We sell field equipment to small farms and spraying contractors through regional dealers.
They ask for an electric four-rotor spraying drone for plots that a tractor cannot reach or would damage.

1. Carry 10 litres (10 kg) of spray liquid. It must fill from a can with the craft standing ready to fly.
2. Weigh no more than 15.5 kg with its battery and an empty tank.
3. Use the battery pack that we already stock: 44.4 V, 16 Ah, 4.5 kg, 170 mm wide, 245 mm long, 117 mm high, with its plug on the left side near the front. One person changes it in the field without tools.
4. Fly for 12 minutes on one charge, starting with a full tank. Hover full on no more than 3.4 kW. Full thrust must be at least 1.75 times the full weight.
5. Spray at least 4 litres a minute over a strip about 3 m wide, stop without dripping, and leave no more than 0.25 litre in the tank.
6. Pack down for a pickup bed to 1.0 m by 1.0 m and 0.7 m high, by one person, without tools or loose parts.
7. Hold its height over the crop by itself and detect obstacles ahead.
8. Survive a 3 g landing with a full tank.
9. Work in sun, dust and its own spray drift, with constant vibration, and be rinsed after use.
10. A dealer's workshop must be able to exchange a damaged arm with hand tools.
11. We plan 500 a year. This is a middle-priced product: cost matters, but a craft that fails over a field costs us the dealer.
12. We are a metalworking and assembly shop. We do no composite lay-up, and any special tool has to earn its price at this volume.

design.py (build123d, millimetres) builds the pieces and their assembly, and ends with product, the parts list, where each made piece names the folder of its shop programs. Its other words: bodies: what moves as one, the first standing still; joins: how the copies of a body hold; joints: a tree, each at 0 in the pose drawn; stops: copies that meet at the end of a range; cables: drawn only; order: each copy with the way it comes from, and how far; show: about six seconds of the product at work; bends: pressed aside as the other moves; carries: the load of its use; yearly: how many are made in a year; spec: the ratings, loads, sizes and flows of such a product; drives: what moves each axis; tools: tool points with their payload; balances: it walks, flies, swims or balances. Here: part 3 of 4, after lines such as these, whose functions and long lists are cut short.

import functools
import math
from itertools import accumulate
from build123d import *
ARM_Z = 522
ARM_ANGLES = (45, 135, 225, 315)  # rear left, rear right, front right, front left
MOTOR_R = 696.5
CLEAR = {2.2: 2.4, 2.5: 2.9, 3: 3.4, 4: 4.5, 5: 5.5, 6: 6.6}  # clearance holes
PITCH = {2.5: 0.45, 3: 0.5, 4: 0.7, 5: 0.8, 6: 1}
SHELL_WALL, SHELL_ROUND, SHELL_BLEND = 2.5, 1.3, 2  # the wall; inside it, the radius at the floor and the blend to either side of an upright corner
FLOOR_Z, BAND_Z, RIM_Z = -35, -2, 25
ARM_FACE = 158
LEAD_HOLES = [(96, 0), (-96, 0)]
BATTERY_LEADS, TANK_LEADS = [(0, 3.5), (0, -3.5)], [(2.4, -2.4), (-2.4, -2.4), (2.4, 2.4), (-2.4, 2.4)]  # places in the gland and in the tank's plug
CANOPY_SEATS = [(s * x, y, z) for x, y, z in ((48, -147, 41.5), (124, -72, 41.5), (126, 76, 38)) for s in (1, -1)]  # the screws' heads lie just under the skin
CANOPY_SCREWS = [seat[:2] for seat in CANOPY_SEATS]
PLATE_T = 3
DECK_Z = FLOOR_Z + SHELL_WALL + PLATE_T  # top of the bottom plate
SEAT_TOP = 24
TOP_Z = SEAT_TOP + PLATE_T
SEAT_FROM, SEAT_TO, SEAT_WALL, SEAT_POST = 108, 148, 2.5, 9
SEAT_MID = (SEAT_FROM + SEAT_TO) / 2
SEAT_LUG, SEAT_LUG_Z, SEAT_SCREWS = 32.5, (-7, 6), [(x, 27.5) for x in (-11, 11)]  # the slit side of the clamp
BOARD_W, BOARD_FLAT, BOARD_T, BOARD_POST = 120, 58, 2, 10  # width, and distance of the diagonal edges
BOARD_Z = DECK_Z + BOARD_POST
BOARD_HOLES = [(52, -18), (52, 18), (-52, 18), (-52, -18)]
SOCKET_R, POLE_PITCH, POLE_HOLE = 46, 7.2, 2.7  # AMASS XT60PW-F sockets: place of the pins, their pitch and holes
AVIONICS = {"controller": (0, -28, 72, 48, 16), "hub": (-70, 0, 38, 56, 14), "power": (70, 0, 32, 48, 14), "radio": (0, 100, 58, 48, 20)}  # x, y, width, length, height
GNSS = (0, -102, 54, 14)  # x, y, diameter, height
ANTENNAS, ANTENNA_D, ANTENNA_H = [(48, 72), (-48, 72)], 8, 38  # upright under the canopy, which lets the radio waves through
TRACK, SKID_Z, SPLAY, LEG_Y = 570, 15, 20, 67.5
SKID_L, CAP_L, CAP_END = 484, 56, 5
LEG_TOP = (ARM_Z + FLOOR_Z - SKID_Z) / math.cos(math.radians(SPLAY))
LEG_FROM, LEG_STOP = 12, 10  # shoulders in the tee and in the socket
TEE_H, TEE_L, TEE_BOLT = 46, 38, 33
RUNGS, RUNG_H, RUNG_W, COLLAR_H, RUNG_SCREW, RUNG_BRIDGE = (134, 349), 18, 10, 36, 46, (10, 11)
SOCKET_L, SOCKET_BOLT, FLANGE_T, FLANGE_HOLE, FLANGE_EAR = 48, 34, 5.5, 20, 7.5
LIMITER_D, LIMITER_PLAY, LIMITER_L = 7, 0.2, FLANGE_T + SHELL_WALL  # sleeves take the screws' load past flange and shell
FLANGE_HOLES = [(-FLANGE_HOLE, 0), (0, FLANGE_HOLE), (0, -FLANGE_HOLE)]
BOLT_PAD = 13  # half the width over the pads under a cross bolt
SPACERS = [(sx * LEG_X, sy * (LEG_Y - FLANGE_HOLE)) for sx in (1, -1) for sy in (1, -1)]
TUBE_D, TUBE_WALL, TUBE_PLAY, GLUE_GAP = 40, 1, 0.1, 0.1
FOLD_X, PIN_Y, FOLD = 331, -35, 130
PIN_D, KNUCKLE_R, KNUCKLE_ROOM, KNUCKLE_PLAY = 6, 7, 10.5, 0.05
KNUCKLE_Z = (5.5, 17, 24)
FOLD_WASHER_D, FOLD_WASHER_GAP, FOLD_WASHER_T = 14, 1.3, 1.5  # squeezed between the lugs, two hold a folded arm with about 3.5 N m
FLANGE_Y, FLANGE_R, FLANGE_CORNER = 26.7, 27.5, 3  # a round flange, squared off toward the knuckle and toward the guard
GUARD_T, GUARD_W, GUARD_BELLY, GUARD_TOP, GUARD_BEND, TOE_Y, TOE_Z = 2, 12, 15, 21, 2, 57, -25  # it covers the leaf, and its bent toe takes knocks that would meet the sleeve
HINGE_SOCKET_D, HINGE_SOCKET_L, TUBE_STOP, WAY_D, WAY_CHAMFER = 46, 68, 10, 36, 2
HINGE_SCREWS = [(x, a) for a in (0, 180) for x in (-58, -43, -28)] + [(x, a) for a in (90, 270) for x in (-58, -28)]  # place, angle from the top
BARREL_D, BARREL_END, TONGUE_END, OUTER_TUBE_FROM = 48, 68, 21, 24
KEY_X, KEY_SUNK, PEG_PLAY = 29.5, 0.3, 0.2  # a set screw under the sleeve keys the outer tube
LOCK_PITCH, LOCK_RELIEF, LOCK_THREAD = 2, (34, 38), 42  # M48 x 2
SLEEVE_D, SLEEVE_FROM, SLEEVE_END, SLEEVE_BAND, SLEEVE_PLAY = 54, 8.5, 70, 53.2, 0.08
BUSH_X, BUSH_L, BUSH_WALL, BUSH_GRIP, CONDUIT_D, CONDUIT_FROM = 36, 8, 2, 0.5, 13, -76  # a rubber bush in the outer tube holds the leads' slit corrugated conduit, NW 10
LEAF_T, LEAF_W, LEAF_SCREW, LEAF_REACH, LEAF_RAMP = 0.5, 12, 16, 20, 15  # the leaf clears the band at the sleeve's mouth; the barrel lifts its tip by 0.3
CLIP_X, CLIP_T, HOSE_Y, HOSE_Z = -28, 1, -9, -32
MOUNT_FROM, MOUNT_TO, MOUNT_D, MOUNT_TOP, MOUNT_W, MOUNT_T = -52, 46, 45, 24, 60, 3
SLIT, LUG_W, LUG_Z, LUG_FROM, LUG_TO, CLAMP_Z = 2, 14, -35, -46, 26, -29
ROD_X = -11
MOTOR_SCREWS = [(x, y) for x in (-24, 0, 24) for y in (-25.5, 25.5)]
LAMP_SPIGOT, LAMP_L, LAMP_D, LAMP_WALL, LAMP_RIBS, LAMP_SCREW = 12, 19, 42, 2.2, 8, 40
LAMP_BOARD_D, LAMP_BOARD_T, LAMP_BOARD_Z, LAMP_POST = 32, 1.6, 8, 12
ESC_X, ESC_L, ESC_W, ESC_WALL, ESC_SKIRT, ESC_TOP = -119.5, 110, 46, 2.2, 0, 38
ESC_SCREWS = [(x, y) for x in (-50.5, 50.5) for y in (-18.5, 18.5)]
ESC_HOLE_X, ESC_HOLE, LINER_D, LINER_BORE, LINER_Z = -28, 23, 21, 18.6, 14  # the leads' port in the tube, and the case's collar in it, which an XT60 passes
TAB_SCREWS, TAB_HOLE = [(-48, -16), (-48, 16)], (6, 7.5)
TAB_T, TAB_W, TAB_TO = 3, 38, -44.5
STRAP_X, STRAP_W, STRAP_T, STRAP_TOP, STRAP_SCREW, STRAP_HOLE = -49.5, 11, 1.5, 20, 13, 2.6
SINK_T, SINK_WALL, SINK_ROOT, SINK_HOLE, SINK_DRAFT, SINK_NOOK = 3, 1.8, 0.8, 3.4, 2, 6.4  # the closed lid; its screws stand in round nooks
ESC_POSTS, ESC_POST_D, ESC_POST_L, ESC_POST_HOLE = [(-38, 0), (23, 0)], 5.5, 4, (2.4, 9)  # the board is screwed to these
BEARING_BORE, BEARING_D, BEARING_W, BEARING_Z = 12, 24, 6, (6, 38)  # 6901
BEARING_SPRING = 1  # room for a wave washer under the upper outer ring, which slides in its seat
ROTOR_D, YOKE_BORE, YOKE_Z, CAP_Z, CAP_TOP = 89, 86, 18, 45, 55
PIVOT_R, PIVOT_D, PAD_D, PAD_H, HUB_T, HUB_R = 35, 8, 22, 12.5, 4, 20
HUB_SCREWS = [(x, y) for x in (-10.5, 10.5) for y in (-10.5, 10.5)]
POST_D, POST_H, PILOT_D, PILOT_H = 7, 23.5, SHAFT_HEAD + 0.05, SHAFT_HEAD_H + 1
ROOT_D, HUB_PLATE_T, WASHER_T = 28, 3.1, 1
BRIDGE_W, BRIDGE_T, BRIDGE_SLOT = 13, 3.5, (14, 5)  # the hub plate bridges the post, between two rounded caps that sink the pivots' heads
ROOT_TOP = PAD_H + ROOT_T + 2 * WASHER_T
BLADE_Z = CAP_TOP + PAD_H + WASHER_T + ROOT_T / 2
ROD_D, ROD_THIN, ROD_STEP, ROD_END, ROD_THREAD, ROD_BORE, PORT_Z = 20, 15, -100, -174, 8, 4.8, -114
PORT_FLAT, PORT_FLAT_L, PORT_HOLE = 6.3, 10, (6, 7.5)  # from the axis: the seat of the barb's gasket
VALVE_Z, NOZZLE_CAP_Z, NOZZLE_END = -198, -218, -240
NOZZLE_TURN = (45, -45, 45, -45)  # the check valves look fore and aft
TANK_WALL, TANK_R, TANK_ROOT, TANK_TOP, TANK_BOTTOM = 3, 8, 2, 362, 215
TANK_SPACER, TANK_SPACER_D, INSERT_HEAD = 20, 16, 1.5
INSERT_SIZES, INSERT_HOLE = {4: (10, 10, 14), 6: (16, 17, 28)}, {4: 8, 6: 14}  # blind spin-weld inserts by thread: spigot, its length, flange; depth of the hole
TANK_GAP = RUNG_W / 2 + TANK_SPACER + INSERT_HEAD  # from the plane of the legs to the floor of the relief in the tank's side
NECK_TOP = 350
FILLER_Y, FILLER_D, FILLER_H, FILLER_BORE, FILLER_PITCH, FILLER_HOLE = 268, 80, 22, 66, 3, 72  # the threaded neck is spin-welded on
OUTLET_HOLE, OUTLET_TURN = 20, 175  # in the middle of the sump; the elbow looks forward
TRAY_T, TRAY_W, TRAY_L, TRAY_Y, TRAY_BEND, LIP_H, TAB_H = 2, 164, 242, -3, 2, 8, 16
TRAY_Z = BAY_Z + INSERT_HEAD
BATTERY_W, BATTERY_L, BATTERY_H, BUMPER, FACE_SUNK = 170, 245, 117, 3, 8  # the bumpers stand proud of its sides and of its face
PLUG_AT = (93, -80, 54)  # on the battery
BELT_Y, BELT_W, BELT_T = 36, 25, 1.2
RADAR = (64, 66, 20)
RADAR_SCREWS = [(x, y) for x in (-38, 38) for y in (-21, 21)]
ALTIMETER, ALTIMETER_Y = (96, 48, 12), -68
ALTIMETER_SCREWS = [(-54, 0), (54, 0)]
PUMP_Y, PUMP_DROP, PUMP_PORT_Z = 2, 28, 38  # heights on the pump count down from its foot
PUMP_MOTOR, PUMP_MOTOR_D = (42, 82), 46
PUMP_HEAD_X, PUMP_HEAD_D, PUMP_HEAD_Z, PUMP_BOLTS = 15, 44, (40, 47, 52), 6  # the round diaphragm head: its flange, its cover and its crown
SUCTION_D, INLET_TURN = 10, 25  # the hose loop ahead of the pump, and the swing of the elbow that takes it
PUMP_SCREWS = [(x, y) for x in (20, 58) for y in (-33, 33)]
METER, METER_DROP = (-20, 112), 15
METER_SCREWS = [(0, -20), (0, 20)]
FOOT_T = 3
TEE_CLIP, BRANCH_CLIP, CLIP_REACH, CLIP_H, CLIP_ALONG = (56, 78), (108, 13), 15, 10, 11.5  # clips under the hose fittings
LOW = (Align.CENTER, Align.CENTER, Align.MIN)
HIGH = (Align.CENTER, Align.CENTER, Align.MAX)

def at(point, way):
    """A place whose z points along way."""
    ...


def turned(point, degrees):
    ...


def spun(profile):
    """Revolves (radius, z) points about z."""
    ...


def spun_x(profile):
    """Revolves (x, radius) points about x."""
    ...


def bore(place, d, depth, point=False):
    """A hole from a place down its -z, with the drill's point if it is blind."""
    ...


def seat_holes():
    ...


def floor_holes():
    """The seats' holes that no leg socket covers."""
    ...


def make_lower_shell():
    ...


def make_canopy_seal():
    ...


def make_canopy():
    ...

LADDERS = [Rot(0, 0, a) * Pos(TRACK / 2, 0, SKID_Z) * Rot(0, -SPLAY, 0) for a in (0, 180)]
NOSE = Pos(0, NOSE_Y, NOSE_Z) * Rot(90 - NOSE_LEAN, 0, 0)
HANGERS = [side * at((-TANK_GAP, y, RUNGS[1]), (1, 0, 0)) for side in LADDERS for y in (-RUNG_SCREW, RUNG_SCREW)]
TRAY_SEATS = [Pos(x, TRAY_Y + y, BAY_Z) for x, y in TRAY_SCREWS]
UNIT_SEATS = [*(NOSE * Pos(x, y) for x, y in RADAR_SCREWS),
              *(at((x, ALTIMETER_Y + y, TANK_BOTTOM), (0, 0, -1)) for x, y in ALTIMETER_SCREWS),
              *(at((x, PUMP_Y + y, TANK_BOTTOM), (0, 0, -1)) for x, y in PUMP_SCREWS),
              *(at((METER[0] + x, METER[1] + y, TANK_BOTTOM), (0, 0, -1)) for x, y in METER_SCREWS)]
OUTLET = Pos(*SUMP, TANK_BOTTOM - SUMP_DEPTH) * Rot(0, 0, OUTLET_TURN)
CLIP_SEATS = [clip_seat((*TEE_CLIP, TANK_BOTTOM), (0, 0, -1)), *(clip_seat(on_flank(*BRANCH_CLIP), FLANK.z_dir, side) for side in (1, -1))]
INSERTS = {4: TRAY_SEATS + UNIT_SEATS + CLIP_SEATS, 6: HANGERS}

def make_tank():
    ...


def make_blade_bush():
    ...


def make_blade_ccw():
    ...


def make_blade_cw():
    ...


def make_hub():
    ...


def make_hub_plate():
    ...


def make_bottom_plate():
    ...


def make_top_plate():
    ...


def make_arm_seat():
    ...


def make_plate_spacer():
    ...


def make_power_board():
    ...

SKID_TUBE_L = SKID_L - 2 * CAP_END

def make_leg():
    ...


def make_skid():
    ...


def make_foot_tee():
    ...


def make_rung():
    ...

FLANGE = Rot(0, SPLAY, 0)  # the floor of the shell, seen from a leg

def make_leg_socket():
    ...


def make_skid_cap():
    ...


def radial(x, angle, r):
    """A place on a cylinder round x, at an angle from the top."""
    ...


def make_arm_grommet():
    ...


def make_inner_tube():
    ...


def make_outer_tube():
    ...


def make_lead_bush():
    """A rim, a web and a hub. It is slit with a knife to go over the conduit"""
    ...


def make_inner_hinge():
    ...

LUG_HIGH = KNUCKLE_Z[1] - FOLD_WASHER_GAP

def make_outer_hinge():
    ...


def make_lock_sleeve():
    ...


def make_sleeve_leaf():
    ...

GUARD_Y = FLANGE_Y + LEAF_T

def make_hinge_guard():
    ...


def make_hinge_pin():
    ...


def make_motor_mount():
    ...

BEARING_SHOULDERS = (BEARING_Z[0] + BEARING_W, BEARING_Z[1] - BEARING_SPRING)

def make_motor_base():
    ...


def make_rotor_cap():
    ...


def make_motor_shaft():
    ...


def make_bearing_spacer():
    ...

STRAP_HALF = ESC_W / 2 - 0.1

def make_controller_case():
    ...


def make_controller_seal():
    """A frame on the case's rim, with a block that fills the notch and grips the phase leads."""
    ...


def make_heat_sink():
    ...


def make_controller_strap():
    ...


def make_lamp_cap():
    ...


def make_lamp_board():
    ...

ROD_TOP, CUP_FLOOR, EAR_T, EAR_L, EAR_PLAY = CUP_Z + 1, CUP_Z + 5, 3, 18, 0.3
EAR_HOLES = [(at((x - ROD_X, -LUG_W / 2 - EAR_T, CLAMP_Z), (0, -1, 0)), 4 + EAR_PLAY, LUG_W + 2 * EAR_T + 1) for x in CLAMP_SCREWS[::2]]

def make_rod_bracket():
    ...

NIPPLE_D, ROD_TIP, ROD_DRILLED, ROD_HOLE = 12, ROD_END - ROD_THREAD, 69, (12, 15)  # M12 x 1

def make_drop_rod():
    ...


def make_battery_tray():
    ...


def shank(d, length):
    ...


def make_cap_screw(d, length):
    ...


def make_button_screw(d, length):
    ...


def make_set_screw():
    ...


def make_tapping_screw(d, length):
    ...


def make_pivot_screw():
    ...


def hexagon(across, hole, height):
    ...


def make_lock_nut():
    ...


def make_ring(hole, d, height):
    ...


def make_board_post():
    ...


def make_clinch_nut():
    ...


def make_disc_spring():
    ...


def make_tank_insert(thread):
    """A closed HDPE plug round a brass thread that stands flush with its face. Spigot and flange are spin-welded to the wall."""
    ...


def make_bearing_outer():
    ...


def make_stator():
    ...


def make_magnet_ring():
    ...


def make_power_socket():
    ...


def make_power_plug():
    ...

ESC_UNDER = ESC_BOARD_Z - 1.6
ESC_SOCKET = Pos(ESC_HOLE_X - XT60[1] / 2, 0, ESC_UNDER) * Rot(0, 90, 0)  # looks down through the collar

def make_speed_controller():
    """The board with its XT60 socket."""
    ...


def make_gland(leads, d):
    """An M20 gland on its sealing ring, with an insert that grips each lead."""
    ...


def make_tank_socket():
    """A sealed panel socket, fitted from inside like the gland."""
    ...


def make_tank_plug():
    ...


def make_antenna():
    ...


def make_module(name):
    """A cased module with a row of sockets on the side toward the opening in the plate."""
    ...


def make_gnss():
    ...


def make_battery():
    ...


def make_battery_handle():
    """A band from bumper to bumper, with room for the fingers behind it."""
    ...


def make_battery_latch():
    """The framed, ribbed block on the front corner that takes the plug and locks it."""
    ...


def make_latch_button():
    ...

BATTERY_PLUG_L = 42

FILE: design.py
def make_battery_plug():
    with BuildPart() as plug:
        with BuildSketch(Plane.XZ):
            RectangleRounded(15.6, 26, 3)
        extrude(amount=-BATTERY_PLUG_L)
        chamfer(plug.edges().group_by(Axis.Y)[-1], 2)
        with BuildSketch(Plane.XZ.offset(-22)):
            RectangleRounded(20, 30, 4)  # the collar that it is pulled by
        extrude(amount=-14)
        with Locations((10, 29, 0)), GridLocations(0, 4, 1, 3):
            Box(3, 2, 30, mode=Mode.SUBTRACT)  # grip
        with Locations((7.8, 11, 0)):
            Box(2, 14, 16, mode=Mode.SUBTRACT)
        Box(8.04, 11.5, 22.04, align=(Align.CENTER, Align.MAX, Align.CENTER))
    return plug.part


def make_battery_belt():
    w, h = BATTERY_W - 2 * BUMPER, TRAY_T + BATTERY_H - 1
    with BuildPart() as belt:
        with BuildSketch(Plane.XZ) as loop:
            Rectangle(w, h, align=(Align.CENTER, Align.MIN))
            fillet(loop.vertices().group_by(Axis.Y)[-1], 4)
            inside = loop.sketch
            offset(amount=BELT_T)
            add(inside, mode=Mode.SUBTRACT)
        extrude(amount=BELT_W / 2, both=True)
        with Locations((w / 2 + BELT_T, 0, h / 2)):
            Box(3, BELT_W + 6, 18, align=(Align.MIN, Align.CENTER, Align.CENTER))  # buckle
    return belt.part


def foot(holes, rim=5):
    """The foot of a unit that hangs on the tank's inserts."""
    xs, ys = zip(*holes)
    with BuildPart() as part:
        with BuildSketch():
            with Locations(((max(xs) + min(xs)) / 2, 0)):
                RectangleRounded(max(xs) - min(xs) + 2 * rim, max(ys) - min(ys) + 2 * rim + 2, rim - 1)
            with Locations(holes):
                Circle(CLEAR[4] / 2, mode=Mode.SUBTRACT)
        extrude(amount=FOOT_T)
    return part.part


def cased(size, holes):
    with BuildPart() as case:
        with BuildSketch():
            RectangleRounded(*size[:2], 6)
        extrude(amount=size[2])
        fillet(case.edges().group_by(Axis.Z)[-1], 2)
        add(foot(holes))
    return case.part


def unit_plug(end, way, d=9):
    """A sealed plug in a unit's socket; the lead leaves its end along way."""
    return at(end, way) * spun([(0, 0), (0.3 * d, 0), (d / 2, -3), (d / 2, -16), (0, -16)])


RADAR_PLUG, RADAR_PLUG_WAY = (5, RADAR[1] / 2 + 8, 9), turned((0, 1, 0), 30)  # it leans, to keep its lead under the battery's way out
ALTIMETER_PLUG = (-ALTIMETER[0] / 2 - 12, 16, 7)


def make_forward_radar():
    with BuildPart() as radar:
        add([cased(RADAR, RADAR_SCREWS), unit_plug(RADAR_PLUG, RADAR_PLUG_WAY, 14)])
    return radar.part


def make_height_radar():
    with BuildPart() as radar:
        add([cased(ALTIMETER, ALTIMETER_SCREWS), unit_plug(ALTIMETER_PLUG, (-1, 0, 0))])
    return radar.part


# ---------------------------------------------------------------- bought: spray parts
def port(place, d, length):
    """A push-in port for a hose of diameter d, from a place along its z to the release collar."""
    r = d / 2 + 2.6
    return place * spun([(0, -2), (r, -2), (r, length - 3), (r - 1.2, length - 3), (r - 1.2, length - 1.5), (r, length - 1.5), (r, length), (0, length)])


def passage(a, b, d):
    return bore(at(a, Vector(a) - Vector(b)), d, (Vector(a) - Vector(b)).length)


PUMP_ELBOWS, PUMP_PORT = [(2, y, PUMP_PORT_Z) for y in (40, -34)], 16  # suction ahead, pressure behind
INLET_WAY = turned((-1, 0, 0), -INLET_TURN)
PUMP_INLET, PUMP_OUTLET = (tuple(Vector(elbow) + Vector(way) * PUMP_PORT) for elbow, way in zip(PUMP_ELBOWS, (INLET_WAY, (-1, 0, 0))))
PUMP_PLUG = (PUMP_HEAD_X - 32, 12, 17)
ECCENTRIC = (PUMP_HEAD_X, 0, PUMP_DROP)


def pump_rotor(play):
    nose, (start, end) = PUMP_HEAD_X - 8, PUMP_MOTOR
    return Pos(0, 0, PUMP_DROP) * spun_x([(nose - play, 0), (nose - play, 3 + play), (start - play, 3 + play), (start - play, 14 + play), (end - 10 + play, 14 + play),
                                          (end - 10 + play, 3 + play), (end - 3 + play, 3 + play), (end - 3 + play, 0)])


def make_pump():
    """Built hanging from its foot: z points down."""
    (start, end), r, head, (flange, cover, crown) = PUMP_MOTOR, PUMP_MOTOR_D / 2, PUMP_HEAD_D / 2, PUMP_HEAD_Z
    with BuildPart() as pump:
        add(Pos(0, 0, PUMP_DROP) * spun_x([(PUMP_HEAD_X, 0), (PUMP_HEAD_X, r - 6), (start - 4, r - 3), (start - 4, r + 1.5), (start, r + 1.5), (start, r - 1.5), (start + 2, r - 1.5), (start + 2, r), (end, r), (end, 0)]))
        fillet(pump.edges().group_by(Axis.X)[-1], 8)
        add(foot(PUMP_SCREWS))
        with Locations((start + 10, 0)):
            Box(14, r, PUMP_DROP, align=LOW)  # the motor's cradle
        with Locations((PUMP_HEAD_X, 0)):
            add(spun([(0, 0), (head - 2, 0), (head, flange), (head + 2, flange), (head + 2, cover), (head - 4, crown - 1), (8, crown), (8, crown + 2), (0, crown + 2)]))
            with Locations((0, 0, flange)), PolarLocations(head + 1, PUMP_BOLTS, 30):
                add(spun([(0, -2), (4.5, -2), (4.5, cover - flange + 2), (2.8, cover - flange + 2), (2.8, crown - flange + 1), (0, crown - flange + 1)]))  # lugs with the cover's screws
        for elbow, mouth, d in zip(PUMP_ELBOWS, (PUMP_INLET, PUMP_OUTLET), (SUCTION_D, 8)):
            stem = at(elbow, (0, elbow[1], 0))
            add([bore(stem, d + 4, abs(elbow[1])), stem * Pos(0, 0, -d - 5) * hexagon(d + 7, d, 5), port(at(elbow, Vector(mouth) - elbow), d, PUMP_PORT)])
            with Locations(elbow):
                Sphere(d / 2 + 3.2)
        add(unit_plug(PUMP_PLUG, (-1, 0, 0)))
        add([passage(*PUMP_ELBOWS, 5.5), passage(PUMP_ELBOWS[0], PUMP_INLET, SUCTION_D - 2), passage(PUMP_ELBOWS[1], PUMP_OUTLET, 6)], mode=Mode.SUBTRACT)
        add(pump_rotor(0.05), mode=Mode.SUBTRACT)
        with Locations(ECCENTRIC):
            Cylinder(11, 10, rotation=(0, 90, 0), mode=Mode.SUBTRACT)
        add(bore(at((PUMP_HEAD_X - head, 0, PUMP_DROP - 8), (-1, 0, 0)), 2, head), mode=Mode.SUBTRACT)  # the crankcase's breather
    return pump.part


def make_pump_rotor():
    with BuildPart() as rotor:
        add(pump_rotor(0))
        with Locations(Vector(ECCENTRIC) + (0, 2)):
            Cylinder(8, 8, rotation=(0, 90, 0))  # the eccentric that works the diaphragm
    return rotor.part


METER_PORT, METER_PLUG_WAY = 30, turned((-1, 0, 0), -45)
METER_PLUG = tuple(Vector(METER_PLUG_WAY) * 27 + (0, 0, 8))


def make_flow_meter():
    with BuildPart() as meter:
        add(foot(METER_SCREWS))
        Cylinder(15, METER_DROP + 9, align=LOW)
        add([*(port(at((s * 13, 0, METER_DROP), (s, 0, 0)), 8, METER_PORT - 13) for s in (1, -1)), unit_plug(METER_PLUG, METER_PLUG_WAY)])
        add(passage((-METER_PORT, 0, METER_DROP), (METER_PORT, 0, METER_DROP), 5.5), mode=Mode.SUBTRACT)
    return meter.part


NECK_D, NECK_PITCH, NECK_L, NECK_BORE = 26.44, 1.814, 12, 17  # G 3/4
GASKET_T, GASKET_FREE = 2, 2.5  # with a cap screwed down, and as sold
STRAINER_D, STRAINER_L, ELBOW_Z, ELBOW_PORT = 14, 18, -24, 22


def make_tank_outlet():
    r, spigot = NECK_D / 2, OUTLET_HOLE / 2
    with BuildPart() as outlet:
        add(spun([(NECK_BORE / 2, TANK_WALL), (spigot - 0.5, TANK_WALL), (spigot, 1), (spigot, 0), (r + 2, 0), (r + 2, -2), (r, -2), (r, -NECK_L), (NECK_BORE / 2, -NECK_L)]))
    return outlet.part


def make_outlet_strainer():
    """A sealing washer with a cup of mesh, which hangs below the sump's floor."""
    with BuildPart() as strainer:
        Cylinder(NECK_D / 2 - 1.3, GASKET_FREE, align=HIGH)
        Cylinder(STRAINER_D / 2, STRAINER_L, align=HIGH)
        Cylinder(STRAINER_D / 2 - 0.6, STRAINER_L - 0.6, align=HIGH, mode=Mode.SUBTRACT)
        with Locations((0, 0, -GASKET_FREE - 1)), PolarLocations(STRAINER_D / 2, 8):
            Box(3, 3, STRAINER_L - GASKET_FREE - 2.5, align=HIGH, mode=Mode.SUBTRACT)  # the mesh
    return strainer.part


def make_outlet_elbow():
    r, seat, floor = NECK_D / 2, -NECK_L - GASKET_T, -NECK_L - STRAINER_L - 1.5
    with BuildPart() as elbow:
        add(spun([(0, -3), (r + 2.5, -3), (r + 2.5, seat - 2), (r - 2, seat - 3), (r - 2, floor), (r - 4, floor - 2), (0, floor - 2)]))
        with Locations((0, 0, -4)), PolarLocations(r + 2.5, 8):
            Box(3, 3, NECK_L - 2, align=HIGH)  # grip
        add(port(at((0, 0, ELBOW_Z), (0, 1, 0)), SUCTION_D, ELBOW_PORT))
        add([bore(Pos(), NECK_D, -seat), bore(Pos(), STRAINER_D + 4, -floor), passage((0, 0, ELBOW_Z), (0, ELBOW_PORT, ELBOW_Z), SUCTION_D - 2)], mode=Mode.SUBTRACT)
    return elbow.part


def push_in(ports):
    """A push-in fitting: each port is (from, to, hose diameter)."""
    with BuildPart() as fitting:
        for a, b, d in ports:
            add(port(at(a, Vector(b) - Vector(a)), d, math.dist(a, b)))
        add([passage(a, b, d - 2) for a, b, d in ports], mode=Mode.SUBTRACT)
    return fitting.part


TEE_PORT, BRANCH_PORT, BRANCH_SPREAD = 21, 20, 5.2


def make_hose_tee():
    with BuildPart() as tee:
        add(push_in([((0, 0, 0), (TEE_PORT, 0, 0), 8), ((0, 0, 0), (-TEE_PORT, 0, 0), 8), ((0, 0, 0), (0, TEE_PORT, 0), 7.8)]))
        add(spun([(0, -5), (3.5, -5), (3.5, -14), (6, -14), (6, -20), (0, -20)]))  # bleed screw: opened to prime the pump
    return tee.part

def make_hose_branch():
    with BuildPart() as branch:
        add(push_in([((0, 0, 1), (0, 0, -BRANCH_PORT), 8), *(((0, s * BRANCH_SPREAD, 0), (0, s * BRANCH_SPREAD, BRANCH_PORT), 6) for s in (1, -1))]))
    return branch.part


def make_fitting_clip():
    with BuildPart() as clip:
        with BuildSketch(Plane.YZ):
            with Locations((-5, 0)):
                Rectangle(CLIP_REACH + 8, FOOT_T, align=(Align.MIN, Align.MIN))
            with Locations((CLIP_REACH, CLIP_H)):
                Circle(8.4)
                Circle(6.6, mode=Mode.SUBTRACT)
        extrude(amount=4, both=True)
        Cylinder(CLEAR[4] / 2, FOOT_T, align=LOW, mode=Mode.SUBTRACT)
    return clip.part


BARB_L, BARB_THREAD = 11, 4


def make_hose_barb():
    with BuildPart() as tail:
        add(hexagon(7, 2.5, 3))
        add(spun([*shank(5, BARB_THREAD), (2, 0), (2, BARB_L - 4), (2.4, BARB_L - 4), (1.8, BARB_L), (0, BARB_L)]))
        add(passage((0, 0, -BARB_THREAD), (0, 0, BARB_L), 2.6), mode=Mode.SUBTRACT)
    return tail.part


def make_hose_clip():
    drop = -HOSE_Z - HINGE_SOCKET_D / 2
    with BuildPart() as clip:
        with BuildSketch(Plane.YZ):
            with Locations((-HOSE_Y, drop)):
                Circle(4.6)
                Rectangle(3, drop, align=(Align.CENTER, Align.MAX))
                Circle(3.1, mode=Mode.SUBTRACT)
            with Locations((-4.5, 0)):
                Rectangle(6 - HOSE_Y, CLIP_T, align=(Align.MIN, Align.MIN))
        extrude(amount=4.5, both=True)
        Cylinder(CLEAR[3] / 2, 4, mode=Mode.SUBTRACT)
    return clip.part


NOZZLE_NOSE, NOZZLE_PITCH, NOZZLE_SEAT = 17.46, 1.588, NOZZLE_CAP_Z - 12  # 11/16-16 UN, whose 15.7 core passes the tip's flange
NOZZLE_SOCKET, NOZZLE_GASKET = ROD_THREAD + 1.2, 1.5  # the gasket is squeezed by a fifth when the body seats on the rod


def make_nozzle_body():
    with BuildPart() as body:
        add(spun([(0, ROD_END), (8.5, ROD_END), (10, ROD_END - 4), (10, ROD_END - 11), (NOZZLE_NOSE / 2, ROD_END - 13), (NOZZLE_NOSE / 2, NOZZLE_SEAT), (0, NOZZLE_SEAT)]))
        with Locations((0, 0, ROD_END - 6)):
            Box(6, 30, 4)
        add(Pos(0, 0, VALVE_Z) * spun_x([(0, 0), (0, 7), (9, 9), (11, 13), (12, 15), (21, 15), (23, 13), (23, 7), (27, 6.5), (27, 0)]))  # anti-drip diaphragm valve
        with Locations(Plane.YZ.offset(16.5) * Pos(0, VALVE_Z)), PolarLocations(15, 8):
            Cylinder(1.6, 8)
        add([bore(Pos(0, 0, ROD_END), NIPPLE_D, NOZZLE_SOCKET), passage((0, 0, ROD_END), (0, 0, NOZZLE_SEAT), 5)], mode=Mode.SUBTRACT)
    return body.part


def make_nozzle_cap():
    with BuildPart() as cap:
        add(spun([(0, NOZZLE_CAP_Z), (12, NOZZLE_CAP_Z), (12, NOZZLE_END + 5), (10, NOZZLE_END), (0, NOZZLE_END)]))
        with Locations((0, 0, NOZZLE_CAP_Z - 1)):
            Box(4, 35, NOZZLE_CAP_Z - NOZZLE_END - 2, align=HIGH)
        add([bore(Pos(0, 0, NOZZLE_CAP_Z), d, NOZZLE_CAP_Z - NOZZLE_SEAT + past) for d, past in ((NOZZLE_NOSE, 2.5), (15.7, 3), (10.2, 18))], mode=Mode.SUBTRACT)
    return cap.part


def make_nozzle_tip():
    with BuildPart() as tip:
        add(spun([(2.5, NOZZLE_SEAT), (7.5, NOZZLE_SEAT), (7.5, NOZZLE_SEAT - 3), (5, NOZZLE_SEAT - 3), (5, NOZZLE_END - 1), (3.5, NOZZLE_END - 2.5), (0.7, NOZZLE_END - 2.5), (0.7, NOZZLE_END), (2.5, NOZZLE_END + 2)]))
        with Locations((0, 0, NOZZLE_END - 2.5)):
            Box(1, 12, 2.5, mode=Mode.SUBTRACT)  # the slit that shapes the fan
    return tip.part


def make_filler_neck():
    r, hole, spigot = FILLER_D / 2, FILLER_BORE / 2, FILLER_HOLE / 2
    with BuildPart() as neck:
        add(spun([(hole, -TANK_WALL), (spigot - 0.5, -TANK_WALL), (spigot, -1), (spigot, 0), (r + 2, 0), (r + 2, 2), (r, 2), (r, FILLER_H), (hole, FILLER_H)]))
    return neck.part


def make_filler_cap():
    r, h = FILLER_D / 2, FILLER_H - 3 + GASKET_T
    with BuildPart() as cap:
        add(spun([(r, 0), (r + 4, 0), (r + 4, h + 1), (r + 2, h + 3), (12, h + 4), (11, h + 11), (1.5, h + 12), (1.5, h), (r, h)]))  # breathes through its middle
        with Locations((0, 0, 8)), PolarLocations(r + 4, 12):
            Box(5, 9, h - 8, align=LOW)
        with Locations((0, 0, h + 2)), PolarLocations(25, 4, 45):
            Box(30, 5, 7, align=LOW)
    return cap.part


# ---------------------------------------------------------------- places
UP, DOWN, ALONG = (0, 0, 1), (0, 0, -1), Rot(0, 90, 0)
BODY = Pos(0, 0, ARM_Z)
ARMS = [BODY * Rot(0, 0, a) for a in ARM_ANGLES]
HINGE = Pos(FOLD_X, 0, 0)
UNIT = Pos(MOTOR_R, 0, 0)
MOTOR = UNIT * Pos(0, 0, MOUNT_TOP)
ROTOR = MOTOR * Rot(0, 0, 90)
HUB = ROTOR * Pos(0, 0, CAP_TOP)
PIVOTS = [HUB * Rot(0, 0, a) * Pos(PIVOT_R, 0, 0) for a in (0, 180)]
ESC = UNIT * Pos(ESC_X, 0, 0)
LAMP = UNIT * Pos(MOUNT_TO, 0, 0) * ALONG * Rot(0, 0, 90)
ROD = UNIT * Pos(ROD_X, 0, 0)
NOZZLES = [arm * ROD * Rot(0, 0, turn) for arm, turn in zip(ARMS, NOZZLE_TURN)]
LEGS = [side * Pos(0, y, 0) for side in LADDERS for y in (-LEG_Y, LEG_Y)]
LEG_BOLTS = [leg * Pos(0, 0, t) * Rot(0, 0, 180 * (t == RUNGS[1])) for t in (LEG_TOP - SOCKET_BOLT, *RUNGS[::-1], TEE_BOLT, 0) for leg in LEGS]  # beside the tank the nuts lie outside
FLANGE_SCREWS = [leg * Pos(0, 0, LEG_TOP) * FLANGE * at((x, y, -FLANGE_T), DOWN) for leg in LEGS for x, y in FLANGE_HOLES]
GLANDS = [BODY * Pos(x, y, FLOOR_Z + SHELL_WALL) for x, y in LEAD_HOLES]
CLIP_HOLE = (CLIP_X, 180)
SOCKET_SCREWS = [place for place in HINGE_SCREWS if place != CLIP_HOLE]
HOSE_CLIP = HINGE * radial(*CLIP_HOLE, HINGE_SOCKET_D / 2)
BLADE_PLACES = [[arm * p * Pos(0, 0, BLADE_Z - CAP_TOP) for arm in ARMS[hand::2] for p in PIVOTS] for hand in (0, 1)]
BATTERY = Pos(0, TRAY_Y, TRAY_Z + TRAY_T)
PUMP, METER_PLACE, HEIGHT_RADAR = (Pos(x, y, TANK_BOTTOM - INSERT_HEAD) * Rot(180, 0, 0) for x, y in ((0, PUMP_Y), METER, (0, ALTIMETER_Y)))
FORWARD_RADAR = NOSE * Pos(0, 0, INSERT_HEAD)
TEE_AT = tuple((CLIP_SEATS[0] * Pos(-CLIP_ALONG, CLIP_REACH, INSERT_HEAD + CLIP_H)).position)
BRANCHES = [seat * Pos(0, CLIP_REACH, INSERT_HEAD + CLIP_H) * Rot(0, 90 * s, 180) * Pos(0, 0, CLIP_ALONG) for seat, s in zip(CLIP_SEATS[1:], (1, -1))]


def on_arms(*places):
    return [arm * place for arm in ARMS for place in places]


def put(piece, places):
    return [place * piece for place in places]


if __name__ == "__main__":
    assembly = Compound(children=[
        BODY * make_lower_shell(),  # Lower shell-1
        BODY * make_canopy_seal(),  # Canopy seal-1
        BODY * make_canopy(),  # Canopy-1
        *put(make_ring(2.5, 4.6, 1), [BODY * Pos(seat) for seat in CANOPY_SEATS]),  # Canopy washer
        *put(make_cap_screw(2.5, 20), [BODY * Pos(x, y, z + 0.8) for x, y, z in CANOPY_SEATS]),  # Canopy screw
        *put(make_clinch_nut(), [BODY * at((x, y, SEAT_TOP), DOWN) for x, y in CANOPY_SCREWS]),  # Canopy nut
        BODY * Pos(0, 0, DECK_Z - PLATE_T) * make_bottom_plate(),  # Bottom plate-1
        BODY * Pos(0, 0, SEAT_TOP) * make_top_plate(),  # Top plate-1
        *put(make_arm_seat(), on_arms(Pos(SEAT_MID, 0, 0))),  # Arm seat
        *put(make_cap_screw(4, 14), on_arms(*(Pos(SEAT_MID + x, y, SEAT_LUG_Z[1]) for x, y in SEAT_SCREWS))),  # Seat screw
        *put(make_plate_spacer(), [BODY * Pos(x, y, DECK_Z) for x, y in SPACERS]),  # Plate spacer
        *put(make_cap_screw(4, 10), [BODY * Pos(x, y, TOP_Z) for x, y in seat_holes() + SPACERS]),  # Deck screw
        *put(make_button_screw(4, 10), [BODY * at((x, y, DECK_Z - PLATE_T), DOWN) for x, y in floor_holes()]),  # Floor screw
        *put(make_cap_screw(4, 55), on_arms(Pos(SEAT_MID, 0, TOP_Z))),  # Arm bolt
        GLANDS[0] * make_gland(BATTERY_LEADS, 6.6),  # Battery lead gland-1
        GLANDS[1] * make_tank_socket(),  # Tank lead socket-1
        GLANDS[1] * make_tank_plug(),  # Tank lead plug-1
        *put(hexagon(26, 20, 6), [place * Pos(0, 0, -SHELL_WALL - 6) for place in GLANDS]),  # Gland nut
        *put(make_board_post(), [BODY * Pos(x, y, DECK_Z) for x, y in BOARD_HOLES]),  # Board post
        *put(make_button_screw(3, 10), [BODY * at((x, y, FLOOR_Z), DOWN) for x, y in BOARD_HOLES]),  # Post screw
        BODY * Pos(0, 0, BOARD_Z) * make_power_board(),  # Power board-1
        *put(make_button_screw(3, 6), [BODY * Pos(x, y, BOARD_Z + BOARD_T) for x, y in BOARD_HOLES]),  # Board screw
        *put(make_power_socket(), on_arms(Pos(SOCKET_R, 0, BOARD_Z + BOARD_T))),  # Power socket
        *put(make_power_plug(), on_arms(Pos(SOCKET_R, 0, BOARD_Z + BOARD_T)) + on_arms(ESC * ESC_SOCKET)),  # Power plug
        BODY * Pos(*AVIONICS["controller"][:2], TOP_Z) * make_module("controller"),  # Flight controller-1
        BODY * Pos(*AVIONICS["hub"][:2], TOP_Z) * make_module("hub"),  # Bus hub-1
        BODY * Pos(*AVIONICS["power"][:2], TOP_Z) * make_module("power"),  # Power module-1
        BODY * Pos(*AVIONICS["radio"][:2], TOP_Z) * make_module("radio"),  # Radio-1
        *put(make_antenna(), [BODY * Pos(x, y, TOP_Z) for x, y in ANTENNAS]),  # Antenna
        BODY * Pos(*GNSS[:2], TOP_Z) * make_gnss(),  # Satellite receiver-1

        *put(make_leg_socket(), [leg * Pos(0, 0, LEG_TOP) for leg in LEGS]),  # Leg socket
        *put(make_ring(4.3, LIMITER_D, LIMITER_L), [place * Pos(0, 0, -LIMITER_L) for place in FLANGE_SCREWS]),  # Socket sleeve
        *put(make_ring(4.3, 9, 0.8), FLANGE_SCREWS),  # Socket washer
        *put(make_cap_screw(4, 20), [place * Pos(0, 0, 0.8) for place in FLANGE_SCREWS]),  # Socket screw
        *put(make_leg(), [leg * Pos(0, 0, LEG_FROM) for leg in LEGS]),  # Leg
        *put(make_rung(), [side * Pos(0, 0, t) for t in RUNGS[::-1] for side in LADDERS]),  # Rung
        *put(make_foot_tee(), LEGS),  # Foot tee
        *put(make_skid(), [side * Pos(0, SKID_TUBE_L / 2, 0) * Rot(90, 0, 0) for side in LADDERS]),  # Skid
        *put(make_skid_cap(), [side * at((0, s * SKID_L / 2, 0), (0, -s, 0)) for side in LADDERS for s in (-1, 1)]),  # Skid cap
        *put(make_button_screw(3, 35), [place * at((BOLT_PAD, 0, 0), (1, 0, 0)) for place in LEG_BOLTS]),  # Leg bolt
        *put(make_lock_nut(), [place * at((-BOLT_PAD, 0, 0), (-1, 0, 0)) for place in LEG_BOLTS]),  # Leg nut

        *put(make_arm_grommet(), on_arms(Pos(ARM_FACE + 0.4, 0, 0) * ALONG)),  # Arm grommet
        *put(make_inner_tube(), on_arms(Pos(SEAT_FROM, 0, 0))),  # Inner tube
        *put(make_inner_hinge(), on_arms(HINGE)),  # Inner hinge
        *put(make_button_screw(3, 4), on_arms(*(HINGE * radial(x, a, HINGE_SOCKET_D / 2) for x, a in SOCKET_SCREWS))),  # Hinge screw
        *put(make_hose_clip(), on_arms(HOSE_CLIP)),  # Hose clip
        *put(make_button_screw(3, 5), on_arms(HOSE_CLIP * Pos(0, 0, CLIP_T))),  # Hose clip screw
        *put(make_sleeve_leaf(), on_arms(HINGE * radial(0, 270, FLANGE_Y))),  # Sleeve leaf
        *put(make_hinge_guard(), on_arms(HINGE)),  # Hinge guard
        *put(make_button_screw(3, 8), on_arms(*(HINGE * at((0, GUARD_Y + GUARD_T, z), (0, 1, 0)) for z in (LEAF_SCREW, -LEAF_SCREW)))),  # Leaf screw
        *put(make_hinge_pin(), on_arms(HINGE * Pos(0, PIN_Y, 0))),  # Hinge pin
        *put(make_ring(3.2, 9, 0.8), on_arms(HINGE * Pos(0, PIN_Y, KNUCKLE_Z[2]))),  # Pin washer
        *put(make_cap_screw(3, 5), on_arms(HINGE * Pos(0, PIN_Y, KNUCKLE_Z[2] + 0.8))),  # Pin screw
        *put(make_ring(PIN_D, FOLD_WASHER_D, FOLD_WASHER_T), on_arms(*(HINGE * at((0, PIN_Y, s * (LUG_HIGH + KNUCKLE_Z[1] - FOLD_WASHER_T) / 2), (0, 0, s)) for s in (1, -1)))),  # Fold washer
        *put(make_outer_hinge(), on_arms(HINGE)),  # Outer hinge
        *put(make_lock_sleeve(), on_arms(HINGE)),  # Lock sleeve
        *put(make_outer_tube(), on_arms(HINGE * Pos(OUTER_TUBE_FROM, 0, 0))),  # Outer tube
        *put(make_lead_bush(), on_arms(HINGE * Pos(BUSH_X, 0, 0) * ALONG)),  # Lead bush
        *put(make_set_screw(), on_arms(HINGE * radial(KEY_X, 0, BARREL_D / 2 - KEY_SUNK))),  # Tube key

        *put(make_motor_mount(), on_arms(UNIT)),  # Motor mount
        *put(make_cap_screw(4, 14), on_arms(ROD * at((0, -LUG_W / 2, CLAMP_Z), (0, -1, 0)))),  # Clamp screw
        *put(make_motor_base(), on_arms(MOTOR)),  # Motor base
        *put(make_cap_screw(3, 8), on_arms(*(MOTOR * at((x, y, -MOUNT_T), DOWN) for x, y in MOTOR_SCREWS))),  # Motor screw
        *put(make_stator(), on_arms(MOTOR)),  # Stator
        *put(make_bearing_outer(), on_arms(*(MOTOR * Pos(0, 0, z) for z in BEARING_Z))),  # Bearing outer ring
        *put(make_ring(BEARING_BORE, 15.8, BEARING_W), on_arms(*(MOTOR * Pos(0, 0, z) for z in BEARING_Z))),  # Bearing inner ring
        *put(make_ring(20.4, 23.6, BEARING_SPRING), on_arms(MOTOR * Pos(0, 0, BEARING_SHOULDERS[1]))),  # Bearing spring
        *put(make_bearing_spacer(), on_arms(MOTOR * Pos(0, 0, BEARING_Z[0] + BEARING_W))),  # Bearing spacer
        *put(make_motor_shaft(), on_arms(ROTOR)),  # Motor shaft
        *put(make_ring(5.3, 15, 1), on_arms(MOTOR * Pos(0, 0, BEARING_Z[0] - 1))),  # Shaft washer
        *put(make_button_screw(5, 8), on_arms(MOTOR * at((0, 0, BEARING_Z[0] - 1), DOWN))),  # Shaft screw
        *put(make_rotor_cap(), on_arms(ROTOR)),  # Rotor cap
        *put(make_magnet_ring(), on_arms(ROTOR)),  # Magnet ring
        *put(make_hub(), on_arms(HUB)),  # Hub
        *put(make_button_screw(4, 12), on_arms(*(HUB * Pos(x, y, HUB_T) for x, y in HUB_SCREWS))),  # Hub screw
        *put(make_ring(8.4, PAD_D, WASHER_T), on_arms(*(p * Pos(0, 0, z) for z in (PAD_H, ROOT_TOP - WASHER_T) for p in PIVOTS))),  # Blade washer
        *put(make_blade_ccw(), BLADE_PLACES[0]),  # Anticlockwise blade
        *put(make_blade_cw(), BLADE_PLACES[1]),  # Clockwise blade
        *put(make_blade_bush(), on_arms(*(p * Pos(0, 0, BLADE_Z - CAP_TOP) for p in PIVOTS))),  # Blade bush
        *put(make_hub_plate(), on_arms(HUB)),  # Hub plate
        *put(make_disc_spring(), on_arms(*(p * Pos(0, 0, ROOT_TOP + HUB_PLATE_T) for p in PIVOTS))),  # Disc spring
        *put(make_pivot_screw(), on_arms(*(p * Pos(0, 0, PAD_H) for p in PIVOTS))),  # Pivot screw
        *put(make_button_screw(3, 8), on_arms(HUB * Pos(0, 0, POST_H + BRIDGE_T))),  # Hub plate screw

        *put(make_controller_case(), on_arms(ESC)),  # Controller case
        *put(make_ring(LINER_D, ESC_HOLE + 0.5, TUBE_D / 2 - LINER_Z), on_arms(ESC * Pos(ESC_HOLE_X, 0, LINER_Z))),  # Port seal
        *put(make_button_screw(3, 8), on_arms(*(UNIT * Pos(x, y, MOUNT_TOP + TAB_T) for x, y in TAB_SCREWS))),  # Case screw
        *put(make_controller_strap(), on_arms(ESC * Pos(STRAP_X, 0, 0))),  # Controller strap
        *put(make_tapping_screw(2.2, 6.5), on_arms(*(ESC * at((STRAP_X, s * (STRAP_HALF + STRAP_T), STRAP_SCREW), (0, s, 0)) for s in (1, -1)))),  # Strap screw
        *put(make_speed_controller(), on_arms(ESC)),  # Speed controller
        *put(make_tapping_screw(2.9, 9.5), on_arms(*(ESC * at((x, y, ESC_UNDER), DOWN) for x, y in ESC_POSTS))),  # Controller screw
        *put(make_controller_seal(), on_arms(ESC)),  # Controller seal
        *put(make_heat_sink(), on_arms(ESC * Pos(0, 0, ESC_TOP))),  # Heat sink
        *put(make_tapping_screw(2.9, 9.5), on_arms(*(ESC * Pos(x, y, ESC_TOP + SINK_T) for x, y in ESC_SCREWS))),  # Heat sink screw
        *put(make_lamp_cap(), on_arms(LAMP)),  # Lamp cap
        *put(make_lamp_board(), on_arms(LAMP * Pos(0, 0, LAMP_BOARD_Z))),  # Lamp board
        *put(make_tapping_screw(2.2, 6.5), on_arms(*(LAMP * at((0, y, LAMP_BOARD_Z), DOWN) for y in (LAMP_POST, -LAMP_POST)))),  # Lamp board screw
        *put(make_button_screw(2.5, 5), on_arms(*(UNIT * radial(LAMP_SCREW, a, MOUNT_D / 2) for a in (90, 270)))),  # Lamp cap screw

        *put(make_rod_bracket(), on_arms(ROD)),  # Rod bracket
        *put(make_cap_screw(4, 20), on_arms(*(ROD * place for place, _, _ in EAR_HOLES))),  # Bracket screw
        *put(make_drop_rod(), on_arms(ROD)),  # Drop rod
        *put(make_ring(5.3, 20, 1.2), on_arms(ROD * Pos(0, 0, CUP_FLOOR))),  # Rod washer
        *put(make_cap_screw(5, 14), on_arms(ROD * Pos(0, 0, CUP_FLOOR + 1.2))),  # Rod screw
        *put(make_hose_barb(), on_arms(ROD * at((-PORT_FLAT, 0, PORT_Z), (-1, 0, 0)))),  # Hose barb
        *put(make_ring(5, 11, NOZZLE_GASKET), [place * Pos(0, 0, ROD_END - NOZZLE_SOCKET) for place in NOZZLES]),  # Nozzle gasket
        *put(make_nozzle_body(), NOZZLES),  # Nozzle body
        *put(make_nozzle_tip(), NOZZLES),  # Nozzle tip
        *put(make_nozzle_cap(), NOZZLES),  # Nozzle cap

        Pos() * make_tank(),  # Tank-1
        *put(make_tank_insert(4), INSERTS[4]),  # Tank insert
        *put(make_tank_insert(6), INSERTS[6]),  # Hanger insert
        *put(make_ring(6.4, TANK_SPACER_D, TANK_SPACER), [place * Pos(0, 0, INSERT_HEAD) for place in HANGERS]),  # Tank spacer
        *put(make_ring(6.4, 18, 1.6), [place * Pos(0, 0, TANK_GAP + RUNG_W / 2) for place in HANGERS]),  # Tank washer
        *put(make_button_screw(6, 45), [place * Pos(0, 0, TANK_GAP + RUNG_W / 2 + 1.6) for place in HANGERS]),  # Tank screw
        Pos(0, FILLER_Y, NECK_TOP) * make_filler_neck(),  # Filler neck-1
        Pos(0, FILLER_Y, NECK_TOP + FILLER_H) * make_ring(FILLER_BORE, FILLER_D - 1, GASKET_FREE),  # Filler gasket-1
        Pos(0, FILLER_Y, NECK_TOP + 3) * make_filler_cap(),  # Filler cap-1
        OUTLET * make_tank_outlet(),  # Tank outlet-1
        OUTLET * Pos(0, 0, -NECK_L) * make_outlet_strainer(),  # Outlet strainer-1
        OUTLET * make_outlet_elbow(),  # Outlet elbow-1
        PUMP * make_pump(),  # Pump-1
        PUMP * make_pump_rotor(),  # Pump rotor-1
        METER_PLACE * make_flow_meter(),  # Flow meter-1
        Pos(TEE_AT) * make_hose_tee(),  # Hose tee-1
        *put(make_hose_branch(), BRANCHES),  # Hose branch
        *put(make_fitting_clip(), [place * Pos(0, 0, INSERT_HEAD) for place in CLIP_SEATS]),  # Fitting clip
        *put(make_button_screw(4, 10), [place * Pos(0, 0, INSERT_HEAD + FOOT_T) for place in CLIP_SEATS]),  # Clip screw
        FORWARD_RADAR * make_forward_radar(),  # Forward radar-1
        HEIGHT_RADAR * make_height_radar(),  # Height radar-1
        *put(make_button_screw(4, 10), [place * Pos(0, 0, INSERT_HEAD + FOOT_T) for place in UNIT_SEATS]),  # Unit screw
        Pos(0, TRAY_Y, TRAY_Z) * make_battery_tray(),  # Battery tray-1
        *put(make_button_screw(4, 8), [place * Pos(0, 0, INSERT_HEAD + TRAY_T) for place in TRAY_SEATS]),  # Tray screw
        BATTERY * make_battery(),  # Battery-1
        BATTERY * make_battery_handle(),  # Battery handle-1
        BATTERY * make_battery_latch(),  # Battery latch-1
        BATTERY * make_latch_button(),  # Latch button-1
        BATTERY * Pos(PLUG_AT) * make_battery_plug(),  # Battery plug-1
        Pos(0, BELT_Y, TRAY_Z) * make_battery_belt(),  # Battery belt-1
    ])


# ---------------------------------------------------------------- product
def made(name, material, finish, **more):
    return {name: {"folder": name.lower().replace(" ", "_"), "material": material, "finish": finish, **more}}


def thread(male, d, pitch, start, end):
    return {"male": male, "d": d, "pitch": pitch, "from": list(start), "to": list(end)}


def bought(name, what, material, finish, grams, *threads, **more):
    return {name: {"bought": what, "material": material, "finish": finish, "grams": grams, **({"threads": list(threads)} if threads else {}), **more}}


ALLOY, STRONG_ALLOY, NYLON, BLACK, MATT = "aluminium 6061-T6", "aluminium 7075-T6", "PA6-GF30", "#232326 anodised", "#232326 plastic"
MOTOR_KIT = "frameless outrunner motor kit 8120, 36 slots, 42 poles, 110 KV, 48 V 2500 W"
PACK = "smart lithium polymer battery pack 12S 44.4 V 16 Ah, with protection and thermistor"
PUMP_UNIT = "brushless motor 48 V 60 W with diaphragm pump head and push-in ports, 5 l/min, 5 bar, IP67"
BRIGHT_SCREWS = {
    "Canopy screw": "ISO4762 M2.5x20", "Deck screw": "ISO4762 M4x10", "Floor screw": "ISO7380 M4x10", "Arm bolt": "ISO4762 M4x55", "Post screw": "ISO7380 M3x10", "Board screw": "ISO7380 M3x6",
    "Hinge screw": "ISO7380 M3x4", "Hose clip screw": "ISO7380 M3x5", "Leaf screw": "ISO7380 M3x8", "Pin screw": "ISO4762 M3x5", "Tube key": "ISO4026 M4x5", "Clamp screw": "ISO4762 M4x14",
    "Bracket screw": "ISO4762 M4x20", "Motor screw": "ISO4762 M3x8", "Shaft screw": "ISO7380 M5x8", "Lamp board screw": "TAPPING 2.2x6.5", "Rod screw": "ISO4762 M5x14", "Tray screw": "ISO7380 M4x8",
    "Seat screw": "ISO4762 M4x14"}
BLACK_SCREWS = {
    "Socket screw": "ISO4762 M4x20", "Leg bolt": "ISO7380 M3x35", "Leg nut": "ISO10511 M3", "Hub screw": "ISO7380 M4x12", "Hub plate screw": "ISO7380 M3x8", "Case screw": "ISO7380 M3x8",
    "Strap screw": "TAPPING 2.2x6.5", "Heat sink screw": "TAPPING 2.9x9.5", "Lamp cap screw": "ISO7380 M2.5x5", "Tank screw": "ISO7380 M6x45", "Unit screw": "ISO7380 M4x10",
    "Clip screw": "ISO7380 M4x10", "Controller screw": "TAPPING 2.9x9.5"}


BY_PLASTICS = ("Canopy screw", "Deck screw", "Floor screw", "Arm bolt", "Post screw", "Board screw", "Seat screw", "Socket screw", "Lamp cap screw")


def screw(name, size, finish):
    """The whole craft shakes: each machine screw that has no lock nut comes with a patch. Near the ASA, PC-ABS and PC mouldings it is of nylon (DIN 267-28), which can't craze them."""
    patch = " with nylon patch" if name in BY_PLASTICS else " with threadlocker patch"
    return {"bought": size + patch * (size.startswith("ISO") and not name.startswith("Leg")), "material": "stainless steel A2", "finish": finish}


PIECES = {
    **made("Lower shell", "PC-ABS", "#2b2b2e plastic"),
    **made("Canopy", "ASA", "#f6f6f6 plastic"),
    **made("Bottom plate", "phenolic laminate", MATT),
    **made("Top plate", "phenolic laminate", MATT),
    **made("Arm seat", ALLOY, BLACK),
    **made("Plate spacer", ALLOY, BLACK),
    **made("Power board", "FR4", "green"),
    **made("Leg socket", NYLON, MATT),
    **made("Leg", ALLOY, BLACK),
    **made("Rung", NYLON, MATT),
    **made("Foot tee", NYLON, MATT),
    **made("Skid", STRONG_ALLOY, BLACK),
    **made("Skid cap", "rubber EPDM", "black rubber"),
    **made("Arm grommet", "rubber EPDM", "black rubber"),
    **made("Inner tube", STRONG_ALLOY, BLACK),
    **made("Inner hinge", STRONG_ALLOY, BLACK),
    **made("Sleeve leaf", "stainless spring steel 301", "blackened steel", flexible=True),
    **made("Hinge guard", "aluminium 5052-H32", BLACK),
    **made("Hinge pin", "stainless steel 420", "stainless steel"),
    **made("Outer hinge", STRONG_ALLOY, BLACK, threads=[thread(True, BARREL_D, LOCK_PITCH, (LOCK_RELIEF[1], 0, 0), (BARREL_END, 0, 0))]),
    **made("Lock sleeve", ALLOY, BLACK, threads=[thread(False, BARREL_D, LOCK_PITCH, (LOCK_THREAD, 0, 0), (SLEEVE_END, 0, 0))]),
    **made("Outer tube", STRONG_ALLOY, BLACK),
    **made("Lead bush", "rubber EPDM", "black rubber"),
    **made("Motor mount", ALLOY, BLACK),
    **made("Motor base", ALLOY, BLACK),
    **made("Bearing spacer", ALLOY, "aluminium"),
    **made("Motor shaft", "stainless steel 303", "stainless steel"),
    **made("Rotor cap", ALLOY, BLACK),
    **made("Hub", ALLOY, BLACK),
    **made("Hub plate", ALLOY, BLACK),
    **made("Anticlockwise blade", NYLON, "#4c4c4f plastic"),
    **made("Clockwise blade", NYLON, "#4c4c4f plastic"),
    **made("Blade bush", "stainless steel 303", "stainless steel"),
    **made("Controller seal", "rubber EPDM", "black rubber"),
    **made("Controller case", NYLON, MATT),
    **made("Controller strap", "aluminium 5052-H32", BLACK),
    **made("Heat sink", "aluminium A380", "#232326 paint"),
    **made("Lamp cap", "PC", "clear"),
    **made("Lamp board", "FR4", "white"),
    **made("Rod bracket", NYLON, MATT),
    **made("Drop rod", ALLOY, BLACK),
    **made("Tank", "HDPE", "#f1f1ef plastic"),
    **made("Battery tray", "aluminium 5052-H32", BLACK),
    **{name: screw(name, size, "stainless steel") for name, size in BRIGHT_SCREWS.items()},

    **{name: screw(name, size, "blackened steel") for name, size in BLACK_SCREWS.items()},
    "Canopy nut": {"bought": "CLINCH M2.5", "material": "stainless steel A2", "finish": "stainless steel"},  # the broaching kind that is sold for laminates
    "Bearing outer ring": {"bought": "BEARING 6901"},  # with rubber seals on both sides and the wider play for a tight seat (2RS, C3)
    "Bearing inner ring": {"bought": "BEARING 6901"},
    **bought("Pivot screw", "shoulder screw 8 x 12, M6, ISO 7379, 12.9, with threadlocker patch", "alloy steel 12.9", "blackened steel", 11.9, thread(True, 6, 1, (0, 0, -2.6), (0, 0, -11))),
    **bought("Disc spring", "disc spring DIN 2093 B, 16 x 8.2 x 0.6, free height 1.05, 410 N, stainless", "stainless spring steel 301", "blackened steel", 0.7),
    **bought("Bearing spring", "wave washer for a 24 mm bearing seat, 20.4 x 23.6, free height 1.8, 30 N at 1 mm", "stainless spring steel 301", "blackened steel", 0.3),
    **bought("Fold washer", "friction washer 6 x 14 x 1.5, polyurethane rubber 90 Shore A", "rubber PU", "black rubber", 0.2),
    **bought("Port seal", "rubber sleeve 21 x 23.5 x 6, EPDM", "rubber EPDM", "black rubber", 0.6),
    **bought("Socket sleeve", "compression limiter M4, 4.3 x 7 x 8, aluminium", "aluminium", "aluminium", 0.5),
    "Socket washer": {"bought": "ISO7089 M4", "material": "stainless steel A2", "finish": "blackened steel"},
    **bought("Tank washer", "large washer ISO7093 M6, 18 x 1.6, stainless", "stainless steel A2", "blackened steel", 2.8),
    **bought("Blade washer", "ptfe washer M8, 8.4 x 22 x 1, thickness within 0.05", "ptfe", "black plastic", 0.7),
    **bought("Pin washer", "large washer ISO7093 M3, 9 x 0.8, brass", "brass", "brass", 0.4),
    **bought("Shaft washer", "large washer ISO7093 M5, 15 x 1, stainless", "stainless steel A2", "stainless steel", 1.2),
    **bought("Rod washer", "penny washer M5, 20 x 1.2, stainless", "stainless steel A2", "stainless steel", 2.8),
    **bought("Board post", "hexagon standoff M3 x 10, female-female, 5.5 across flats, brass", "brass", "brass", 1.7, thread(False, 3, 0.5, (0, 0, 0), (0, 0, BOARD_POST))),
    **bought("Tank insert", "blind spin-weld tank boss with brass thread M4, spigot 10, flange 14", "HDPE", "#f1f1ef plastic", 2.2, thread(False, 4, PITCH[4], (0, 0, INSERT_HEAD), (0, 0, -INSERT_HOLE[4]))),
    **bought("Hanger insert", "blind spin-weld tank boss with brass thread M6, spigot 16, flange 28", "HDPE", "#f1f1ef plastic", 9, thread(False, 6, PITCH[6], (0, 0, INSERT_HEAD), (0, 0, -INSERT_HOLE[6]))),
    **bought("Tank spacer", "aluminium spacer M6, 6.4 x 16 x 20, plain bore", "aluminium", BLACK, 9.1),
    **bought("Canopy seal", "self-adhesive EPDM foam sealing strip 2 x 3, 1 m", "foam", "black rubber", 1),
    **bought("Canopy washer", "sealing washer 2.5 x 4.6 x 1, EPDM", "rubber EPDM", "black rubber", 0.02),
    **bought("Battery lead gland", "cable gland M20 x 1.5, nylon, IP68, with sealing ring and 2 x 6.5 mm insert", "PA6", MATT, 10, thread(True, 20, 1.5, (0, 0, 0), (0, 0, -8))),
    **bought("Tank lead socket", "circular panel socket M20 x 1.5, keyed, 12 poles, 60 V 3 A, IP68, with sealing ring", "PA6 and brass", MATT, 11, thread(True, 20, 1.5, (0, 0, 0), (0, 0, -8))),
    **bought("Tank lead plug", "circular cable plug with locking ring, keyed, 12 poles, 60 V 3 A, IP68", "PA6 and brass", MATT, 13),
    **bought("Gland nut", "locknut M20 x 1.5 for a cable gland, nylon", "PA6", MATT, 2, thread(False, 20, 1.5, (0, 0, 0), (0, 0, 6))),
    **bought("Hose clip", "nylon hose clip 6 mm, screw fixing M3", "PA6", MATT, 1),
    **bought("Stator", MOTOR_KIT, "copper on silicon steel", "copper", 235),
    **bought("Magnet ring", MOTOR_KIT, "NdFeB in a steel yoke", "#2c2c2f paint", 125),
    **bought("Speed controller", "brushless speed controller board 80 A, 12S, coated, with XT60 and MR60 sockets and 12 V lamp output", "FR4", "black plastic", 62),
    **bought("Power socket", "XT60PW-F board socket, 60 A", "PA6 and brass", "yellow plastic", 4),
    **bought("Power plug", "XT60 cable plug, 60 A", "PA6 and brass", "yellow plastic", 4),
    **bought("Flight controller", "agricultural flight controller with IMU and barometer, 5 V 5 W", "aluminium", "#30343a anodised", 87),
    **bought("Bus hub", "CAN bus hub, 12 V", "ABS", "black plastic", 35),
    **bought("Power module", "power module 14S to 5 V 3 A, with voltage sensing", "aluminium", BLACK, 40),
    **bought("Radio", "control and telemetry radio 2.4 GHz, 12 V 6 W, with fan", "aluminium", BLACK, 70),
    **bought("Antenna", "dipole antenna 2.4 GHz, 2 dBi, with adhesive foot and coaxial lead", "ABS", "black plastic", 4),
    **bought("Satellite receiver", "GNSS receiver with compass, 5 V", "ABS", "black plastic", 45),
    **bought("Forward radar", "obstacle radar 24 GHz, 12 V 2 W, IP67", "PBT", MATT, 110),
    **bought("Height radar", "terrain radar 24 GHz, 12 V 2 W, IP67", "PBT", MATT, 90),
    **bought("Battery", PACK, "lithium polymer in a PC-ABS case", "#85878a plastic", 4455),
    **bought("Battery handle", PACK, "PC-ABS", "#55575a plastic", 16),
    **bought("Battery latch", PACK, "PA6 and brass", MATT, 28.5),
    **bought("Latch button", PACK, "PA6", "#ee1c2e plastic", 0.5),
    **bought("Battery plug", "QS8 anti-spark battery plug, 120 A, 300 A for seconds", "PA6 and brass", MATT, 35),
    **bought("Battery belt", "hook-and-loop battery strap 25 x 650 with buckle", "fabric", "black fabric", 20),
    **bought("Pump", PUMP_UNIT, "PA6 and aluminium", MATT, 620),
    **bought("Pump rotor", PUMP_UNIT, "steel and NdFeB", "steel", 130),
    **bought("Flow meter", "turbine flow meter 0.3 to 6 l/min, 5 V, push-in ports for 8 mm hose", "acetal", MATT, 35),
    **bought("Tank outlet", "spin-weld tank neck, thread G3/4", "HDPE", MATT, 5, thread(True, NECK_D, NECK_PITCH, (0, 0, -2), (0, 0, -NECK_L))),
    **bought("Outlet strainer", "strainer washer G3/4, FKM, with a cup of 50 mesh stainless gauze", "rubber FKM", "black rubber", 2),
    **bought("Outlet elbow", "swivel elbow with hand nut G3/4, push-in port for 10 mm hose", "PP", MATT, 14, thread(False, NECK_D, NECK_PITCH, (0, 0, -3), (0, 0, -NECK_L - 1))),
    **bought("Hose tee", "push-in tee with bleed screw, 8 mm hose", "PBT", MATT, 14),
    **bought("Hose branch", "push-in Y piece, 8 to 2 x 6 mm hose", "PBT", MATT, 10),
    **bought("Fitting clip", "nylon pipe clip 13 mm, screw fixing M4", "PA6", MATT, 2),
    **bought("Hose barb", "miniature barb fitting M5 with gasket, self-gripping in 6 x 4 polyurethane hose, 10 bar", "stainless steel", "blackened steel", 2, thread(True, 5, 0.8, (0, 0, 0), (0, 0, -BARB_THREAD))),
    **bought("Nozzle gasket", "flat gasket 5 x 11 x 1.5, FKM", "rubber FKM", "black rubber", 0.2),
    **bought("Nozzle body", "spray nozzle body with anti-drip diaphragm valve, M12 x 1 to 11/16-16", "acetal", MATT, 24,
             thread(False, NIPPLE_D, 1, (0, 0, ROD_END), (0, 0, ROD_TIP - 1)), thread(True, NOZZLE_NOSE, NOZZLE_PITCH, (0, 0, NOZZLE_CAP_Z), (0, 0, NOZZLE_SEAT))),
    **bought("Nozzle cap", "winged spray nozzle cap 11/16-16", "acetal", "#ee1c2e plastic", 6, thread(False, NOZZLE_NOSE, NOZZLE_PITCH, (0, 0, NOZZLE_CAP_Z), (0, 0, NOZZLE_SEAT - 2))),
    **bought("Nozzle tip", "flat-fan spray tip 110 degrees, 1.25 l/min at 3 bar", "acetal", "yellow plastic", 1.5),
